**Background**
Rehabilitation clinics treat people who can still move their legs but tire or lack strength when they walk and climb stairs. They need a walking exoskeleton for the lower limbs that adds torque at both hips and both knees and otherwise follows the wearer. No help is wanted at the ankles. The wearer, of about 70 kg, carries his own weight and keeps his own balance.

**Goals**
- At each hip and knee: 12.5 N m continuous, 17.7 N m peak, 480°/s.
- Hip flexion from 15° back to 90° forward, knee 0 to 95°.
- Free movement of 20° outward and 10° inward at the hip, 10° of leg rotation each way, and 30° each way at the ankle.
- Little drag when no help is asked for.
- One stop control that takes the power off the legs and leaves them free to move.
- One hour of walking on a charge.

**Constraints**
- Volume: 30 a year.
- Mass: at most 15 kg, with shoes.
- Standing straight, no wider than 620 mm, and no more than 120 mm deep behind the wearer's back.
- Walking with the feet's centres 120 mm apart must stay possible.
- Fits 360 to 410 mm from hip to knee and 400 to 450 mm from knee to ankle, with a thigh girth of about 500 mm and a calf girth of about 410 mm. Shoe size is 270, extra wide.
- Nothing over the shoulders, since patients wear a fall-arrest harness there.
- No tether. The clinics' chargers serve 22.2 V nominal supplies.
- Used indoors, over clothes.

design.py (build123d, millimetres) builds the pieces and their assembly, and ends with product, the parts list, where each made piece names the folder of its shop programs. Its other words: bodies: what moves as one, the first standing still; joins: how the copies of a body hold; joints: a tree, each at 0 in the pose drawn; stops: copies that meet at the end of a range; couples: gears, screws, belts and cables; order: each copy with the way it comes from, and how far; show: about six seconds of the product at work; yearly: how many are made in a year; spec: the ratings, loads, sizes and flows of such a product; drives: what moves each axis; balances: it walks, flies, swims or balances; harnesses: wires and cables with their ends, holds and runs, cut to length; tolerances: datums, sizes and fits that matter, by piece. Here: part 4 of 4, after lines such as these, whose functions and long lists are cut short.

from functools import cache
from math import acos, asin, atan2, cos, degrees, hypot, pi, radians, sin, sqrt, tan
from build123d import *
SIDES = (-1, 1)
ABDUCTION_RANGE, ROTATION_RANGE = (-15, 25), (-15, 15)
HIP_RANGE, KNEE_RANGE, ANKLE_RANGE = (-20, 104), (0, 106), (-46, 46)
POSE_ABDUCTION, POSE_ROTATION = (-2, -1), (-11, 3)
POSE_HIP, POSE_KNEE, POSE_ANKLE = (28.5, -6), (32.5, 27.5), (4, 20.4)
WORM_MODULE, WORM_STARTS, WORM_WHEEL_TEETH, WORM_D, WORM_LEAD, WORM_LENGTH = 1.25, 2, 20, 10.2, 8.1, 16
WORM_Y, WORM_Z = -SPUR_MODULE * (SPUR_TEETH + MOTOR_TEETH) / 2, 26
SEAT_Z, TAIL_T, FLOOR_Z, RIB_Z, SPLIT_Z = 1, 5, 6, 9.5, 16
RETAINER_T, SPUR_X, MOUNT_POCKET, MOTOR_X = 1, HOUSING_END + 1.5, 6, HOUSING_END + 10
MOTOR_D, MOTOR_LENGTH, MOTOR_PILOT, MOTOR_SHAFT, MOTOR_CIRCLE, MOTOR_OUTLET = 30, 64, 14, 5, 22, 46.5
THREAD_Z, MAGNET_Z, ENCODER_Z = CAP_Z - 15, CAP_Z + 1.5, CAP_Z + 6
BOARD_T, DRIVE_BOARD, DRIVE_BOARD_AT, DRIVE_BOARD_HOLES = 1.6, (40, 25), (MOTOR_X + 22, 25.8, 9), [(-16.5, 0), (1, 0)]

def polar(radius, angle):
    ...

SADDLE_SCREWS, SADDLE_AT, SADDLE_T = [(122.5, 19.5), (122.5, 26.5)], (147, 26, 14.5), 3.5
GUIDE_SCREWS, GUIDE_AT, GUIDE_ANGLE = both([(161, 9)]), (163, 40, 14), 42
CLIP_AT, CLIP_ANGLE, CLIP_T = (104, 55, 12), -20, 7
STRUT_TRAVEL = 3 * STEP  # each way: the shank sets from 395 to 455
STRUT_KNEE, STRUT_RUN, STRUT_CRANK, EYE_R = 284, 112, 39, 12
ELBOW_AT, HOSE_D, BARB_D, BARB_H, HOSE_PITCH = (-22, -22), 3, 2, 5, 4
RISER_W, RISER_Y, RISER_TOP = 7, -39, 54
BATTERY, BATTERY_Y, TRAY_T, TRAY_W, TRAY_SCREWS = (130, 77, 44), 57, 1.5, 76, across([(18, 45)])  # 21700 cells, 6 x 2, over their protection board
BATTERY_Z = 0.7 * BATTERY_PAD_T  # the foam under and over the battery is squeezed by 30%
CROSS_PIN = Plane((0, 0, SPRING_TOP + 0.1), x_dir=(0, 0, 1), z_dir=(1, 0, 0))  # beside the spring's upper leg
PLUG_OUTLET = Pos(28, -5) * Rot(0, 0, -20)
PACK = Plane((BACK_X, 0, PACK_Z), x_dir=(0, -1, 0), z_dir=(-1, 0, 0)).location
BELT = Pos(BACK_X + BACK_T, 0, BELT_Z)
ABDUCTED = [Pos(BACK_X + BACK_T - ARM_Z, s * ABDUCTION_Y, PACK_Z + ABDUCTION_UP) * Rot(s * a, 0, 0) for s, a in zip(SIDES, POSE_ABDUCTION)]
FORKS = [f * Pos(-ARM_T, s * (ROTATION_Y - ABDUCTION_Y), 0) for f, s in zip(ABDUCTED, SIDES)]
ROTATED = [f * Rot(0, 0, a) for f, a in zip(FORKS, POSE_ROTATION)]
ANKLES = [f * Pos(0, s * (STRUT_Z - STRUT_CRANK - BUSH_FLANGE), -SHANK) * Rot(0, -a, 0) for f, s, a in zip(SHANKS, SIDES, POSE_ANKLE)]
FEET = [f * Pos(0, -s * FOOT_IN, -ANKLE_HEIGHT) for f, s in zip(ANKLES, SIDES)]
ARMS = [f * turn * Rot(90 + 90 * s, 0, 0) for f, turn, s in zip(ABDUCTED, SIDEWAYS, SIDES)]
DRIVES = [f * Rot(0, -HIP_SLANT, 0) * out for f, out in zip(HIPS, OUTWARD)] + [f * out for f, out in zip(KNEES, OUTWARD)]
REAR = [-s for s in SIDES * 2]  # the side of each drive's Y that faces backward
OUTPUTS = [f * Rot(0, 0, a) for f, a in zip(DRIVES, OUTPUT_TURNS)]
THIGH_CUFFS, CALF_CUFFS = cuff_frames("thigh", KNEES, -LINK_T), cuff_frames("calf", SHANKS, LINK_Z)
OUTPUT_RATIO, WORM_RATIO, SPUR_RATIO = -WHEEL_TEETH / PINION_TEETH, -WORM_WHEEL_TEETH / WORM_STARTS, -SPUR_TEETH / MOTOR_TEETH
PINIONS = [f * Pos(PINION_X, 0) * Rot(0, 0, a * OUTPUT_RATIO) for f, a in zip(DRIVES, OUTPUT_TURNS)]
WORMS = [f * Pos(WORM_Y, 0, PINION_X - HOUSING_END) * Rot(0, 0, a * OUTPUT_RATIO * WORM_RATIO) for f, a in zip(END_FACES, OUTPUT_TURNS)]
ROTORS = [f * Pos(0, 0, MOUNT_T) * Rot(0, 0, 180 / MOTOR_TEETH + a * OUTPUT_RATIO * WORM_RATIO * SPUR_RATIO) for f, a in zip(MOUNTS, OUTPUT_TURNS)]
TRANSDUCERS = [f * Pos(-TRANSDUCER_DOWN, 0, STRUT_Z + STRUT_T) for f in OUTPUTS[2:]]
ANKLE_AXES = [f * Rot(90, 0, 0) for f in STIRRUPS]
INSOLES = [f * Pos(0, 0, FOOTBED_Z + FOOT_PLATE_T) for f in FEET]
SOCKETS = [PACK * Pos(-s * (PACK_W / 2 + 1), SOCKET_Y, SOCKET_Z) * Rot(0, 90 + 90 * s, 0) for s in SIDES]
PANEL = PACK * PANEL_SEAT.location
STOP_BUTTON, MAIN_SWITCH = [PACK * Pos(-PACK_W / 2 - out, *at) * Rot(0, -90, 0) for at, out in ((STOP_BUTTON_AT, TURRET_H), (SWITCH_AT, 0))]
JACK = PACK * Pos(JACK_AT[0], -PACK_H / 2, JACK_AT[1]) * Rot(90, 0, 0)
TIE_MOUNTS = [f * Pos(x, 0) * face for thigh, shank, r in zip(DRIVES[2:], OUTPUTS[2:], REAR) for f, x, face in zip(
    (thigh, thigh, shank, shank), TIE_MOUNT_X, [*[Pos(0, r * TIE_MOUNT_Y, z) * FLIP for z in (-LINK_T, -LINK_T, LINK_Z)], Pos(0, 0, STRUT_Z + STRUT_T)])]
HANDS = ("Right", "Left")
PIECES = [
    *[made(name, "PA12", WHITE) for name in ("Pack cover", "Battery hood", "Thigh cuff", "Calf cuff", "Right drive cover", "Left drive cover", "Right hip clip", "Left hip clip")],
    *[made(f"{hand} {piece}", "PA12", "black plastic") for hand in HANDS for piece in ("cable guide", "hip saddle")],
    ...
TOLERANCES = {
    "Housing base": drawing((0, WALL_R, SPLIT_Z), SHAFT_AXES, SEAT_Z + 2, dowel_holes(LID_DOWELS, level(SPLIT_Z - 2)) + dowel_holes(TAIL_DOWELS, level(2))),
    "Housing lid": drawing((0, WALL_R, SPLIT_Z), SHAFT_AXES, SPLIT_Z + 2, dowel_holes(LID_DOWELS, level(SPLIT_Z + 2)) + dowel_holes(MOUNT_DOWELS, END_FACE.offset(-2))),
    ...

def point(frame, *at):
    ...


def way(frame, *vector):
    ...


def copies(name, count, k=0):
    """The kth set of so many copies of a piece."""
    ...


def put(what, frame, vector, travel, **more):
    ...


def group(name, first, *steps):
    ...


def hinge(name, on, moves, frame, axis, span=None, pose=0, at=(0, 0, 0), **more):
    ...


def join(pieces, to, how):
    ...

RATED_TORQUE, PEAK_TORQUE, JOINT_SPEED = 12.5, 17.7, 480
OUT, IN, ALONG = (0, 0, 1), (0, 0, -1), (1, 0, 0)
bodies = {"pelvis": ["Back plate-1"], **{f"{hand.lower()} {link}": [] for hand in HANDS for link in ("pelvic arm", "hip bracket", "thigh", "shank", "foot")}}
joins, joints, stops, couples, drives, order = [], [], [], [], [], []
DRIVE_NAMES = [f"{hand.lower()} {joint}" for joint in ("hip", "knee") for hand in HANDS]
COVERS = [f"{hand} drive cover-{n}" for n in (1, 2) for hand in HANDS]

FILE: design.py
def add_drive(k, fixed, moving, span, pose):
    """Motor, 3:1 spur pair, 10:1 worm, series spring, 95:15 spur pair."""
    name, frame = DRIVE_NAMES[k], DRIVES[k]
    one, some = lambda piece: f"{piece}-{k + 1}", lambda piece, count: copies(piece, count, k)
    base, lid, shaft, pinion, worm = map(one, ("Housing base", "Housing lid", "Joint shaft", "Pinion shaft", "Worm"))
    main, top = [[one(f"{which} bearing {part}") for part in ("inner", "outer")] for which in ("Output", "Lid")]
    (low, high), (far, near) = [map(list, zip(some(f"{which} bearing inner", 2), some(f"{which} bearing outer", 2))) for which in ("Pinion", "Worm")]
    bodies[fixed] += [base, lid, COVERS[k], *[pair[1] for pair in (main, top, low, high, far, near)],
                      *map(one, ("Pinion shim", "Joint encoder", "Worm case seal", "Bearing retainer", "Motor mount", "Motor", "Drive board", "Short cover screw")), *some("Lid screw", 4),
                      *[c for piece in ("Lid dowel", "Encoder screw", "Mount dowel", "Mount screw", "Drive board screw", "Stop pin", "Stop pad", "Link dowel", "Long cover screw") for c in some(piece, 2)],
                      *[c for piece in ("Motor screw", "Link screw", "Cover insert") for c in some(piece, 3)]]
    bodies[moving] += [shaft, main[0], top[0], *map(one, ("Key", "Output wheel", "Magnet screw", "Encoder magnet", "Stop guard")),
                       *some("Flange dowel", 2), *some("Flange screw", 6), *some("Guard screw", 2)]
    # Worm wheel, lower hub and sleeve run free on the pinion shaft and wind the spring; relaxed, they turn with the shaft as one body
    bodies[f"{name} spring"] = [pinion, low[0], high[0], *map(one, ("Worm wheel", "Lower spring hub", "Guide sleeve", "Wheel shim", "Series spring", "Upper spring hub", "Cross pin")), *some("Hub pin", 2)]
    bodies[f"{name} worm"] = [worm, far[0], near[0], one("Spur wheel")]
    bodies[f"{name} rotor"] = [one("Motor rotor"), one("Motor pinion")]
    join(some("Lid dowel", 2) + some("Link dowel", 2), base, "press")
    join(some("Stop pin", 2), base, "glue")  # retaining compound, as the wall is too thin for a press fit
    join(some("Mount dowel", 2), lid, "press")
    join(one("Worm case seal"), lid, "glue")
    join([main[0], top[0], one("Key"), one("Output wheel"), *some("Flange dowel", 2)], shaft, "press")
    join([low[0], high[0], one("Cross pin")], pinion, "press")
    join(near[0], worm, "press")
    join(some("Hub pin", 2), one("Worm wheel"), "press")
    join(some("Hub pin", 2), one("Lower spring hub"), "press")
    # Retaining compound; a press fit would split so small a hub, or harm the motor's bearings
    join(one("Motor pinion"), one("Motor rotor"), "glue")
    join(one("Spur wheel"), worm, "glue")  # the flat drives; the compound fills the play and keeps the wheel on its shoulder
    join(some("Cover insert", 3), COVERS[k], "press")  # knurled, and melted in
    join(one("Encoder magnet"), one("Magnet screw"), "glue")
    for pad, stop_pin in zip(some("Stop pad", 2), some("Stop pin", 2)):
        join(pad, stop_pin, "press")  # drawn as stretched over its pin
    joints.extend([hinge(name, fixed, moving, frame, (0, 0, REAR[k] if k < 2 else -REAR[k]), span, pose, (0, 0, RIB_Z)),
                   hinge(f"{name} spring", fixed, f"{name} spring", PINIONS[k], OUT, at=(0, 0, RIB_Z)),
                   hinge(f"{name} worm", fixed, f"{name} worm", WORMS[k], OUT), hinge(f"{name} rotor", fixed, f"{name} rotor", ROTORS[k], OUT)])
    link, pads = (one("Upper thigh link"), some("Stop pad", 2)[::-1]) if k < 2 else (f"Shank link-{k - 1}", some("Stop pad", 2))
    stops.extend({"joint": name, "at": limit - pose, "between": [link, pad]} for limit, pad in zip(span, pads))
    couples.extend([{"follows": f"{name} spring", "drive": name, "ratio": OUTPUT_RATIO * (REAR[k] if k < 2 else -REAR[k]), "between": [pinion, one("Output wheel")]},
                    {"follows": f"{name} worm", "drive": f"{name} spring", "ratio": WORM_RATIO, "between": [worm, one("Worm wheel")]},
                    {"follows": f"{name} rotor", "drive": f"{name} worm", "ratio": SPUR_RATIO, "between": [one("Motor pinion"), one("Spur wheel")]}])
    drives.append({"joint": name, "by": [one("Motor"), one("Motor rotor")], "rated": RATED_TORQUE, "peak": PEAK_TORQUE, "speed": JOINT_SPEED, "brake": False})
    order.extend([
        group(f"{name} lid", lid, put(some("Mount dowel", 2), frame, ALONG, 10), put(far, frame, ALONG, 45)),
        group(f"{name} joint shaft", shaft, put(some("Flange dowel", 2), frame, IN, 12)),
        group(f"{name} pinion", pinion, put(low, frame, IN, 10)),
        group(f"{name} worm shaft", worm, put(near, frame, ALONG, 15)),
        group(f"{name} motor", one("Motor mount"), put([one("Motor"), one("Motor rotor")], frame, ALONG, 15),
              put(some("Motor screw", 3), frame, (-1, 0, 0), 15), put(one("Motor pinion"), frame, (-1, 0, 0), 12)),
        group(f"{name} cover", COVERS[k], put(some("Cover insert", 3), frame, IN, 30)),
        group(f"{name} drive", base, put(some("Lid dowel", 2), frame, OUT, 12), put(some("Link dowel", 2), frame, IN, 15),
              put(f"@{name} joint shaft", frame, IN, 40), put(main, frame, OUT, 40),
              {"put": [one("Key")], "path": [way(OUTPUTS[k], 4, 0, 0), way(frame, 0, 0, 30)]}, put(one("Pinion shim"), frame, OUT, 25), put(f"@{name} pinion", frame, OUT, 25),
              put(one("Output wheel"), frame, OUT, 55), put(top, frame, OUT, 15), put(high, frame, OUT, 50),
              put(f"@{name} lid", frame, OUT, 50), put(some("Lid screw", 4), frame, OUT, 55),
              put(one("Magnet screw"), frame, OUT, 50), put(one("Encoder magnet"), frame, OUT, 40),
              put(one("Worm wheel"), frame, OUT, 45), put(f"@{name} worm shaft", frame, ALONG, 40, lead=WORM_LEAD, at=point(WORMS[k], 0, 0, 0)),
              put(one("Bearing retainer"), frame, ALONG, 9), put(one("Spur wheel"), frame, ALONG, 90),
              put(f"@{name} motor", frame, ALONG, 90), put(some("Mount screw", 2), frame, ALONG, 100),
              put(one("Lower spring hub"), frame, OUT, 35), put(some("Hub pin", 2), frame, OUT, 40), put(one("Worm case seal"), frame, OUT, 30),
              put(one("Guide sleeve"), frame, OUT, 25), put(one("Series spring"), frame, OUT, 28), put(one("Wheel shim"), frame, OUT, 12), put(one("Upper spring hub"), frame, OUT, 10),
              put(one("Cross pin"), PINIONS[k] * CROSS_PIN.location, OUT, 30),
              put(one("Joint encoder"), frame, OUT, 35), put(some("Encoder screw", 2), frame, OUT, 35),
              {"put": [one("Drive board")], "path": [way(frame, 0, 0, 2), way(frame, 0, 30 * REAR[k], 0)]}, put(some("Drive board screw", 2), frame, OUT, 55),
              put(some("Stop pin", 2), frame, IN, 25), put(some("Stop pad", 2), frame, IN, 12)),
    ])


def add_leg(k):
    hand, side = HANDS[k], SIDES[k]
    leg, other = hand.lower(), HANDS[1 - k].lower()
    arm, bracket, thigh, shank, foot = [f"{leg} {link}" for link in ("pelvic arm", "hip bracket", "thigh", "shank", "foot")]
    one, some, own = lambda piece: f"{piece}-{k + 1}", lambda piece, count: copies(piece, count, k), lambda piece: f"{hand} {piece}-1"
    mounts, hip, knee = some("Tie mount", 4), DRIVES[k], DRIVES[k + 2]
    inner, outer = some("Abduction bearing inner", 2), some("Abduction bearing outer", 2)
    bodies[arm] += [*map(one, ("Pelvic arm", "Width slide", "Shoulder screw")), one("Abduction pin"), *inner, *some("Slide screw", 4)]
    bodies[bracket] += [own("hip bracket"), own("hip clip"), own("hip saddle"), *some("Rotation bush", 2), *some("Clip screw", 2), *some("Saddle screw", 2)]
    bodies[thigh] += [*map(one, ("Upper thigh link", "Lower thigh link", "Length knob", "Length screw")), own("cable guide"), *some("Guide screw", 2), *mounts[:2]]
    bodies[shank] += [*map(one, ("Shank link", "Ankle strut", "Ankle bush", "Ankle washer", "Ankle stop", "Pressure transducer")), *mounts[2:],
                      *some("Strut washer", 2), *some("Strut screw", 2), *some("Transducer screw", 2)]
    bodies[foot] += [*map(one, ("Stirrup", "Ankle shim", "Ankle pin", "Ankle screw", "Ankle pad", "Heel pad", "Foot plate", "Insole", "Sock liner", "Trainer sole", "Trainer upper")),
                     own("bladders"), *some("Foot screw", 3)]
    join([one("Pelvic arm"), *inner], one("Abduction pin"), "press")
    join(some("Rotation bush", 2), own("hip bracket"), "press")
    join([one("Ankle bush"), one("Ankle stop")], one("Ankle strut"), "press")
    join([one("Foot plate"), one("Sock liner")], one("Insole"), "glue")
    join([one("Ankle pad"), one("Heel pad")], one("Stirrup"), "glue")
    join(mounts[:2], one("Lower thigh link"), "glue")
    join(mounts[2], one("Shank link"), "glue")
    join(mounts[3], one("Ankle strut"), "glue")
    # The wearer's leg moves the passive hinges, those of the hip with his other leg aside
    passive = [("hip abduction", "pelvis", arm, ABDUCTED[k], (side, 0, 0), ABDUCTION_RANGE, POSE_ABDUCTION[k], [one("Pelvic arm"), one("Abduction stop")]),
               ("hip rotation", arm, bracket, FORKS[k], OUT, ROTATION_RANGE, POSE_ROTATION[k], [own("hip bracket"), one("Width slide")]),
               ("ankle", shank, foot, ANKLES[k], (0, -1, 0), ANKLE_RANGE, POSE_ANKLE[k], [one("Stirrup"), one("Ankle stop")])]
    for name, on, moves, frame, axis, span, pose, meeting in passive:
        if moves == foot:
            add_drive(k, bracket, thigh, HIP_RANGE, POSE_HIP[k])
            add_drive(k + 2, thigh, shank, KNEE_RANGE, POSE_KNEE[k])
        clear = {} if moves == foot else {"after": {f"{other} hip abduction": 22}}
        joints.append(hinge(f"{leg} {name}", on, moves, frame, axis, span, pose, holds_by="load", lifted=True, **clear))
        stops.extend({"joint": f"{leg} {name}", "at": limit - pose, "between": meeting} for limit in span)
    order.extend([
        group(f"{leg} arm", one("Pelvic arm"), put(one("Abduction pin"), ARMS[k], OUT, 30),
              put([inner[0], outer[0]], ARMS[k], IN, 12), put([inner[1], outer[1]], ARMS[k], OUT, 12)),
        group(f"{leg} strut", one("Ankle strut"), put([one("Ankle bush"), one("Ankle stop")], knee, IN, 12),
              put(one("Pressure transducer"), knee, OUT, 10), put(some("Transducer screw", 2), knee, OUT, 20)),
        group(f"{leg} footbed", one("Stirrup"), put(one("Foot plate"), FEET[k], OUT, 100), put(some("Foot screw", 3), FEET[k], OUT, 100),
              put(one("Insole"), FEET[k], OUT, 100), put(own("bladders"), FEET[k], OUT, 100), put(one("Sock liner"), FEET[k], OUT, 100),
              put(one("Heel pad"), ANKLE_AXES[k], IN, 20), put(one("Ankle pad"), ANKLE_AXES[k], IN, 20)),
        # The trainer comes whole, and is opened at its straps to take the footbed
        group(f"{leg} foot piece", one("Trainer sole"), put(f"@{leg} footbed", FEET[k], OUT, 30), {"put": [one("Trainer upper")], "in_place": "opened"}),
    ])
    steps = [put(some("Rotation bush", 2)[0], ROTATED[k], IN, 70), put(some("Rotation bush", 2)[1], ROTATED[k], OUT, 15),
             put(f"@{leg} hip drive", hip, OUT, 20), put(some("Link screw", 3), hip, IN, 35),
             put(own("hip clip"), hip, IN, 45), put(some("Clip screw", 2), hip, IN, 30),
             put(own("hip saddle"), hip, OUT, 60), put(some("Saddle screw", 2), hip, OUT, 65),
             put(one("Upper thigh link"), hip, IN, 25), put(some("Flange screw", 6), hip, IN, 25),
             put(one("Stop guard"), hip, IN, 25), put(some("Guard screw", 2), hip, IN, 25),
             put(one("Lower thigh link"), hip, IN, 20), put([one("Length knob"), one("Length screw")], hip, OUT, 80),
             put(f"@{leg} knee drive", knee, OUT, 80), put(copies("Link screw", 3, k + 2), knee, IN, 25),
             put(own("cable guide"), knee, OUT, 70), put(some("Guide screw", 2), knee, OUT, 75),
             put(one("Shank link"), knee, IN, 20), put(copies("Flange screw", 6, k + 2), knee, IN, 20),
             put(f"Stop guard-{k + 3}", knee, IN, 20), put(copies("Guard screw", 2, k + 2), knee, IN, 20),
             put(f"@{leg} strut", knee, OUT, 120), put(some("Strut washer", 2), knee, OUT, 80),
             put(some("Strut screw", 2) + mounts[3:], knee, OUT, 80), put(mounts[:3], knee, IN, 50),
             put(f"@{leg} foot piece", knee, IN, 30), put(one("Ankle shim"), knee, OUT, 120),
             put(one("Ankle washer"), knee, OUT, 120), put(one("Ankle pin"), knee, OUT, 120), put(one("Ankle screw"), knee, IN, 100)]
    for n, (limb, link, frame) in enumerate((("Thigh", thigh, THIGH_CUFFS[k]), ("Calf", shank, CALF_CUFFS[k]))):
        shell, pad, band, rivet_copy, screws = one(f"{limb} cuff"), one(f"{limb} pad"), own(f"{limb.lower()} strap"), f"Strap rivet-{2 * n + k + 1}", copies("Cuff screw", 2, 2 * n + k)
        tab, hooks = one(f"{limb} strap tab"), one(f"{limb} hook tape")  # the strap's loop face holds 280 N on the hooks against a pull of 50
        stiffener, (spacer_copy, doubler, plate) = one(f"{limb} band"), [f"{piece}-{2 * n + k + 1}" for piece in ("Cuff spacer", "Tape doubler", "Strap plate")]
        bodies[link] += [shell, stiffener, spacer_copy, pad, hooks, doubler, plate, band, tab, rivet_copy, *screws]
        join([shell, spacer_copy], stiffener, "glue")  # tough polyurethane
        join(doubler, hooks, "sew")
        join([pad, band], shell, "glue")  # the strap under its tab only
        join(tab, band, "sew")
        order.extend([group(f"{leg} {limb.lower()} strap", band, put(tab, frame, (-1, 0, 0), 20)),
                      group(f"{leg} {limb.lower()} hook tape", hooks, put(doubler, frame, (0, 1, 0), 10)),
                      group(f"{leg} {limb.lower()} cuff", shell, put(stiffener, frame, ALONG, 140), put(spacer_copy, frame, (0, -1, 0), 15),
                            {"put": [f"@{leg} {limb.lower()} hook tape"], "path": [way(frame, 0, -3, 0), way(frame, 0, 0, 55)]},
                            put(plate, frame, (0, -1, 0), 15), put(rivet_copy, frame, (0, -1, 0), 17),
                            {"put": [f"@{leg} {limb.lower()} strap"], "in_place": "threaded"})])
        steps += [put(f"@{leg} {limb.lower()} cuff", knee, IN, 150), put(screws, knee, IN, 20), {"put": [pad], "path": [way(frame, 1, 0, 0), way(frame, 0, 0, -side * 90)]}]
    order.append(group(f"{leg} leg", own("hip bracket"), *steps))


for leg_number in range(2):
    add_leg(leg_number)

# The inserts are knurled, and melted in
join(copies("Pack insert", 4) + copies("Panel insert", 2), "Pack cover-1", "press")
join(copies("Pack insert", 4, 1), "Battery hood-1", "press")
join(copies("Abduction stop", 2), "Pelvic beam-1", "glue")  # retaining compound, which cures with the rear beam on
join(copies("Clinch standoff", 2), "Battery hoop-1", "press")
# Each header includes its socket on the board above, and each driver its two socket strips
join([*copies("Leg socket", 2), "Long header-1", "Brake resistor-1"], "Power board-1", "solder")
PANEL_PARTS = [*copies("Green lamp", 5), "Red lamp-1", *copies("Panel key", 2)]
join(PANEL_PARTS, "Panel board-1", "solder")
join("Short header-1", "Interface board-1", "solder")
# The plugs push on and are held by their two locking screws
join("Leg plug-1", "Leg socket-1", "press")
join("Leg plug-2", "Leg socket-2", "press")
join(["Belt pad-1", "Waist belt-1"], "Pelvic band-1", "glue")
join("Lower pad-1", "Back plate-1", "glue")
join("Sacral pad-1", "Pelvic beam-1", "glue")
join("Battery liner-1", "Back plate-1", "glue")
join("Battery pad-1", "Battery-1", "glue")

order += [
    group("beam", "Pelvic beam-1", put(copies("Abduction stop", 2), PACK, OUT, 25), put("@right arm", PACK, OUT, 35), put("@left arm", PACK, OUT, 35)),
    group("power board", "Power board-1", put([*copies("Leg socket", 2), "Long header-1"], PACK, OUT, 10)),
    group("interface board", "Interface board-1", put("Short header-1", PACK, OUT, 10)),
    group("hoop", "Battery hoop-1", put(copies("Clinch standoff", 2), PACK, IN, 50), put("Inertial board-1", PACK, OUT, 10), put(copies("Inertial screw", 2), PACK, OUT, 15)),
    group("panel", "Panel board-1", put(PANEL_PARTS, PANEL, IN, 10)),
    group("hood", "Battery hood-1", put(copies("Pack insert", 4, 1), PACK, IN, 10)),
    group("pack cover", "Pack cover-1", put(copies("Pack insert", 4), PACK, IN, 10),
          put(copies("Panel insert", 2), PANEL, OUT, 10), put("@panel", PANEL, OUT, 20), put(copies("Board screw", 2, 4), PANEL, OUT, 15),
          put("Stop button-1", STOP_BUTTON, OUT, 25), put("Button nut-1", STOP_BUTTON, IN, 25), put("Main switch-1", MAIN_SWITCH, IN, 45),
          put("Switch nut-1", MAIN_SWITCH, OUT, 20), put("Charge socket-1", JACK, OUT, 18), put("Socket nut-1", JACK, IN, 14)),
    group("belt", "Buckle-1", {"put": ["Waist belt-1"], "in_place": "threaded"}, put(copies("Buckle rivet", 4), PACK, IN, 16),
          put(copies("Belt spacer", 4), PACK, IN, 10), put("Pelvic band-1", BELT, OUT, 110)),
    {"put": ["Back plate-1"]},
    put("@beam", PACK, IN, 20), put("Rear beam-1", PACK, OUT, 15), put(copies("Beam screw", 4), PACK, OUT, 35),
    put("Brake resistor-1", PACK, OUT, 15), put("Resistor screw-1", PACK, OUT, 20),
    put(copies("Socket filler", 2), PACK, OUT, 15), put(copies("Filler screw", 4), PACK, OUT, 25),
    put(copies("Width slide", 2), PACK, OUT, 30), put(copies("Slide screw", 8), PACK, OUT, 30),
    put(copies("Thermal pad", 4), PACK, OUT, 15), put(copies("Motor driver", 4), PACK, OUT, 15), put(copies("Driver screw", 8), PACK, OUT, 25),
    put("Battery tray-1", PACK, OUT, 20), put(copies("Tray screw", 2), PACK, OUT, 45), put(copies("Lower spacer", 8), PACK, OUT, 45),
    put("@power board", PACK, OUT, 30), put(copies("Board screw", 4) + copies("Middle spacer", 4), PACK, OUT, 35),
    put("@interface board", PACK, OUT, 20), put(copies("Upper spacer", 4), PACK, OUT, 25),
    put("Controller-1", PACK, OUT, 20), put(copies("Board screw", 4, 1), PACK, OUT, 25),
    put("Battery liner-1", PACK, OUT, 75), put("Battery-1", PACK, OUT, 75),
    put("Battery pad-1", PACK, OUT, 35), put("@hoop", PACK, OUT, 75), put(copies("Hoop screw", 2), PACK, OUT, 75),
    put("@pack cover", PACK, OUT, 80), put("@hood", PACK, OUT, 85), put(copies("Pack screw", 8), PACK, IN, 30),
    put("@belt", PACK, IN, 25), put(copies("Belt screw", 4), PACK, IN, 20),
    put("Belt pad-1", BELT, OUT, 110), put(["Sacral pad-1", "Lower pad-1"], PACK, IN, 10),
]
for k, hand in enumerate(HANDS):
    order += [put(f"@{hand.lower()} leg", FORKS[k], (0, SIDES[k], 0), 60), put(f"Shoulder screw-{k + 1}", FORKS[k], IN, 86), put(f"Leg plug-{k + 1}", SOCKETS[k], ALONG, 12)]
for k, name in enumerate(DRIVE_NAMES):
    order += [put(f"@{name} cover", DRIVES[k], OUT, 65), put([*copies("Long cover screw", 2, k), f"Short cover screw-{k + 1}"], DRIVES[k], IN, 70)]

# ---- Wiring
# Rails
#   VBAT   battery, 22.2 V, 30 A. The charge socket feeds it through a blocking diode and a 3 A fuse; a charger latches the stop.
#   VMOT   VBAT through a 30 A fuse and the 30 A motor relay, to the four drivers: 28 A in all; 7 A a motor, 13 A at its peak
#          From 25.9 V a chopper leads what the motors return into the brake resistor, 3.8 A
#   VSW    VBAT through a 2 A fuse and the main switch, to the controller and the 5 V converter, 0.5 A
#   +5V    converter on the power board, 1 A: Hall sensors, encoders, pressure transducers
#   +3V3   regulator on the interface board, 0.1 A: level shifters, watchdog, lamps and the inertial board
# Loads and inputs
#   Motors             drivers J11 to J14 of the power board; leg cable, drive board J2, motor leads
#   Hall sensors       the same drivers; leg cable, drive board J3, motor feedback lead
#   Motor encoders     controller, through the interface board; leg cable, drive board J3, motor feedback lead
#   Joint encoders     controller, through the interface board; leg cable, drive board J4, encoder lead
#   Sole pressures     controller, through the interface board's filters; sole cable, transducer, two air hoses
#   Inertial board     controller's I2C bus; inertial lead
#   Stop button        in the motor relay's coil and the precharge, so it cuts VMOT, and latched on the interface board; stop lead to J3 of the power board
#   Lamps and keys     controller's I2C bus, through the interface board, which also bears the sounder; panel lead
# There are no holding brakes and no fans.

PHASES = ["U", "V", "W"]
HALL_PINS, ENCODER_PINS, INERTIAL_PINS = ["+5V", "GND", "H1", "H2", "H3", "A", "B"], ["+5V", "GND", "CLK", "DATA"], ["+3V3", "GND", "SDA", "SCL"]
BATTERY_PINS = ["VBAT", "VBAT", "GND", "GND"]
LAMP_PINS, KEY_PINS = ["GAUGE1", "GAUGE2", "GAUGE3", "GAUGE4", "ARM", "WARN"], ["LESS", "MORE"]
PANEL_PINS = ["+3V3", "GND", *LAMP_PINS, *KEY_PINS]
DRIVE_PINS = [*ENCODER_PINS, "A", "B", *PHASES[::-1], "H1", "H2", "H3"]
# Both joint encoders of a leg run on one clock line
LEG_PINS = [*[f"{joint}_{phase}" for joint in "HK" for phase in PHASES], *[f"H_{line}" for line in HALL_PINS[2:]], "_CLK", "H_DATA",
            "GND", "GND", "+5V", "+5V", "_HEEL", "_TOE", *[f"K_{line}" for line in HALL_PINS[2:]], "K_DATA"]
COLOURS = {"VBAT": "red", "+5V": "red", "+3V3": "red", "GND": "black", "U": "red", "V": "black", "W": "white", "H1": "yellow", "H2": "brown", "H3": "grey", "A": "green", "B": "blue",
           "CLK": "orange", "DATA": "violet", "SDA": "blue", "SCL": "yellow", "HEEL": "white", "TOE": "green",
           **dict(zip(LAMP_PINS + KEY_PINS, ("brown", "orange", "yellow", "grey", "green", "violet", "blue", "white")))}
SOLE_PINS, PHASE_AMPS = ["+5V", "GND", "HEEL", "TOE"], 5.6  # rms in each phase at the rated torque
harnesses = []


def end(on, by, frame, at, out, row, **more):
    return {"on": on, "by": by, "at": point(frame, *at), "out": way(frame, *out), "row": way(frame, *row), **more}


def lead(name, after, first, board, ref, run, wires, cover=None, **more):
    """Wires of (net, size and colour, amps) from a unit to the pins of a board's connector."""
    harnesses.append({"name": name, "after": after, "ends": {"unit": first, "board": {"board": board, "ref": ref, **more}},
                      "runs": [{"via": ["unit", *run, "board"], **({"cover": cover} if cover else {})}],
                      "wires": [[wire[0], f"unit.{n}", f"board.{pin}", *wire[1:]] for n, (pin, wire) in enumerate([w for w in enumerate(wires, 1) if w[1]], 1)]})


def signals(nets):
    return [(net, f"AWG28 PTFE {COLOURS[net]}", 0.05) for net in nets]


def wire_pack():
    after, board, via = "Hoop screw-1", "Power board-1", lambda *points: [point(PACK, *p) for p in points]
    lead("Battery lead", after, end("Battery-1", "lead", PACK, (BATTERY[0] / 2 - 5, BATTERY_Y, BATTERY_Z + BATTERY[2] - 14), (0, -1, 0), OUT, pitch=5), board, "J1",
         [108, *via((64, 36, 34), (72, 12, 54), (75, -10, 64))], [(net, f"AWG12 silicone {COLOURS[net]}", 14) for net in BATTERY_PINS])
    lead("Switch lead", after, end("Main switch-1", "solder", MAIN_SWITCH, (0, 0, -16.5), IN, ALONG, pitch=4.7), board, "J2",
         [90, *via((-68, -22, 64), (-66, 0, 62), (-63, -10, 42))], [("SWITCH", "AWG22 silicone red", 0.5), ("VSW", "AWG22 silicone orange", 0.5)])
    lead("Stop lead", after, end("Stop button-1", "solder", STOP_BUTTON, (0, 0, -20), IN, ALONG, pitch=6), board, "J3",
         [102, *via((-70, 34, 54), (-62, 20, 66), (-62, 12, 44))], [("VSW", "AWG24 silicone orange", 0.1), ("COIL", "AWG24 silicone yellow", 0.1)])
    lead("Charge lead", after, end("Charge socket-1", "solder", JACK, (0, 0, -13), IN, ALONG, pitch=4), board, "J4",
         [82, *via((-70, -32, 50), (-78, -10, 48), (-68, -18, 38))], [("CHARGE", "AWG22 silicone red", 2), None, ("GND", "AWG22 silicone black", 2)])
    lead("Inertial lead", after, {"board": "Inertial board-1", "ref": "J1"}, "Interface board-1", "J3", [56, *via((10, 60, 51))], signals(INERTIAL_PINS))
    lead("Panel lead", after, {"board": "Panel board-1", "ref": "J1"}, "Interface board-1", "J4", [105, *via((-72, -2, 34), (-76, 18, 36))], signals(PANEL_PINS))


def wire_drive(k):
    name, frame, rear = DRIVE_NAMES[k].capitalize(), DRIVES[k], REAR[k]
    after, board, via = f"Drive board screw-{2 * k + 1}", f"Drive board-{k + 1}", lambda *points: [point(frame, x, rear * y, z) for x, y, z in points]
    outlet = lambda y, pitch: end(f"Motor-{k + 1}", "lead", frame, (MOTOR_X + MOTOR_OUTLET, y, WORM_Z + 19), (-1, 0, 0), (0, 1, 0), pitch=pitch)
    near, far = via((106, 0, 46), (97, 14, 43)), via((110, 14, 45), (99, 27, 38))
    lead(f"{name} motor leads", after, outlet(6, 2.2), board, "J2", [58, *(far if rear > 0 else near)],
         [(phase, f"AWG20 silicone {COLOURS[phase]}", PHASE_AMPS) for phase in PHASES], amps=7)
    lead(f"{name} motor feedback lead", after, outlet(-6, 1), board, "J3", [68, *(near + via((95, 19, 28)) if rear > 0 else far)], signals(HALL_PINS))
    past_spring = ((30, 27, 34), (55, 28, 31)) if rear > 0 else ((30, 26, 37), (57, 26, 37), (79, 13, 44), (82, -12, 43))
    over_shelf = [point(frame, *p) for p in ((8, 24, 43), *past_spring)]
    lead(f"{name} encoder lead", after, end(f"Joint encoder-{k + 1}", "JST GH 4", frame, (0, 10, ENCODER_Z + BOARD_T + 2.2), (0, 1, 0), ALONG), board, "J4",
         [112 if rear > 0 else 148, *over_shelf, *via((81.5, 31 if rear > 0 else 21, 27))], signals(ENCODER_PINS), "twisted")

def wire_leg(k):
    hand, rear, hip, knee, shank = HANDS[k], REAR[k], DRIVES[k], DRIVES[k + 2], OUTPUTS[k + 2]
    via = lambda frame, *points: [point(frame, x, rear * y, z) for x, y, z in points]
    tie = lambda piece, frame, at, angle: {"tie": f"{hand} {piece}-1", "at": via(frame, at)[0], "along": way(frame, *polar(1, rear * angle))}

    def core(net, prefix, pins):
        """Its name in the pack and at the far end, and its pins there. The hip has the first of each pair of supply pins."""
        if net in ("+5V", "GND"):
            return net, str(LEG_PINS.index(net) + (1 if prefix == "H" else 2)), str(pins.index(net) + 1)
        in_pack = "_CLK" if net == "CLK" else f"{prefix}_{net}"
        return f"{hand[0]}{in_pack}>{net}", str(LEG_PINS.index(in_pack) + 1), str(pins.index(net) + 1)

    def cable(kind, d, to, prefix, pins):
        """The hood clamps its screen to the grounded shell, and at the far end its drain wire is crimped with the ground core."""
        return {"kind": kind, "d": d, "from": "pack", "to": to, "cores": [[*core(net, prefix, pins), COLOURS[net], 0.07] for net in pins if net not in PHASES]}

    drive_ends = (("hip", "H"), ("knee", "K"))
    harnesses.append({
        "name": f"{hand} leg cable", "after": f"Leg plug-{k + 1}",
        "ends": {"pack": end(f"Leg socket-{k + 1}", "D-sub 25", SOCKETS[k] * PLUG_OUTLET, (0, 0, 0), ALONG, (0, 1, 0), drawn=f"Leg plug-{k + 1}", amps=7.5, pitch=0.1),
                 "hip": {"board": f"Drive board-{k + 1}", "ref": "J1", "amps": 7}, "knee": {"board": f"Drive board-{k + 3}", "ref": "J1", "amps": 7},
                 "sole": end(f"Pressure transducer-{k + 1}", "JST GH 4", TRANSDUCERS[k], (12, 0, 5), ALONG, (0, 1, 0))},
        "holds": {"clip": tie("hip clip", hip, CLIP_AT, CLIP_ANGLE), "guide": tie("cable guide", knee, GUIDE_AT, GUIDE_ANGLE), "saddle": tie("hip saddle", hip, SADDLE_AT, 0),
                  **{f"mount {n + 1}": {"tie": f"Tie mount-{4 * k + n + 1}", "at": point(f, 0, 0, 5.6), "along": way(f, *ALONG)} for n, f in enumerate(TIE_MOUNTS[4 * k:4 * k + 4])}},
        "runs": [{"via": ["pack", 146, point(FORKS[k], -34, -rear * 5, -10), "saddle", 21, "hip"], "cover": "braid"},
                 {"via": ["pack", 176, point(FORKS[k], -40, rear * 5, -45), "clip", 440, *via(hip, (20, 150, 14)), *via(knee, (250, 145, 20)), "guide", 41, "knee"], "cover": "braid"},
                 # A bow behind the shank link gives the sole cable the strut's travel
                 ["guide", 74, *via(knee, (147, 31, 2), (135, 22, -11)), "mount 1", 18, "mount 2", 188,
                  "mount 3", 118 + STRUT_TRAVEL, *via(shank, (-114, 40, 0), (-150, 38, 9)), "mount 4", 56, "sole"]],
        "wires": [[net, f"pack.{first}", f"{to}.{second}", "AWG20 silicone black", PHASE_AMPS]
                  for to, prefix in drive_ends for phase in PHASES for net, first, second in [core(phase, prefix, DRIVE_PINS)]],
        "cables": [*[cable("9x0.08 screened robot cable", 4.4, to, prefix, DRIVE_PINS) for to, prefix in drive_ends], cable("4x0.08 screened robot cable", 3, "sole", "", SOLE_PINS)]})
    hoses = {"name": f"{hand} air hoses", "after": f"Ankle screw-{k + 1}", "ends": {}, "runs": [], "cables": [],
             "holds": {"tie": {"tie": f"Ankle strut-{k + 1}", "at": via(shank, (-335, 11.5, -18))[0], "along": way(shank, STRUT_RUN, 0, STRUT_CRANK)}}}
    for place, s in zip(("heel", "toe"), SIDES[::-1]):
        apart, barb, elbow = s * HOSE_PITCH / 2, f"{place} barb", f"{place} elbow"
        hoses["ends"][barb] = end(f"Pressure transducer-{k + 1}", "fitting", TRANSDUCERS[k], (-16, rear * apart, 4), (-1, 0, 0), (0, 1, 0))
        hoses["ends"][elbow] = end(f"{hand} bladders-1", "fitting", INSOLES[k], (ELBOW_AT[0] - apart, rear * RISER_Y, RISER_TOP + BARB_H), OUT, ALONG)
        hoses["runs"].append([barb, 75, *via(shank, (-302, 10 + apart, 2)), "tie", 132, *via(shank, (-392, 36 + apart, -42)), elbow])
        hoses["cables"].append({"kind": "blue silicone hose 3x1.5", "d": HOSE_D, "from": barb, "to": elbow})
    harnesses.append(hoses)


wire_pack()
for number in range(4):
    wire_drive(number)
for number in range(2):
    wire_leg(number)


def stride(hips, knees, ankles, seconds, abduction=POSE_ABDUCTION, rotation=POSE_ROTATION):
    axes = (("hip", hips, POSE_HIP), ("knee", knees, POSE_KNEE), ("ankle", ankles, POSE_ANKLE), ("hip abduction", abduction, POSE_ABDUCTION), ("hip rotation", rotation, POSE_ROTATION))
    return {"move": {f"{hand.lower()} {name}": angles[k] - pose[k] for name, angles, pose in axes for k, hand in enumerate(HANDS)}, "seconds": seconds}


product = {
    "name": "ANGELEGS hip and knee walking-assist exoskeleton",
    "yearly": 30,
    "pieces": {name: entry for piece in PIECES for name, entry in piece.items()},
    "tolerances": TOLERANCES,
    "bodies": bodies, "joins": joins, "joints": joints, "stops": stops, "couples": couples, "drives": drives, "order": order, "harnesses": harnesses,
    "balances": True,
    "show": [stride((20, 12), (38, 62), (18, 5), 0.6, (2, 3), (-4, -2)), stride((8, 36), (36, 58), (28, 5), 0.6, (3, 3), (3, 4)),
             stride((-8, 29), (18, 34), (26, 5), 0.6, (1, 1), (8, 8)), stride((12, 20), (62, 38), (5, 18), 0.6, (3, 2), (2, 4)),
             stride((36, 8), (58, 36), (5, 28), 0.6, (3, 3), (-3, -2)), stride((95, 8), (100, 36), (0, 28), 1.2, (10, 2), (-6, -2)),
             stride((45, 2), (60, 30), (8, 28), 1.0, (3, 2), (-8, -6)), stride(POSE_HIP, POSE_KNEE, POSE_ANKLE, 0.8)],
    "spec": {"grams": 13460, "volts": 22.2, "loads": [{"joint": name, "newton_metres": PEAK_TORQUE} for name in DRIVE_NAMES]},
}
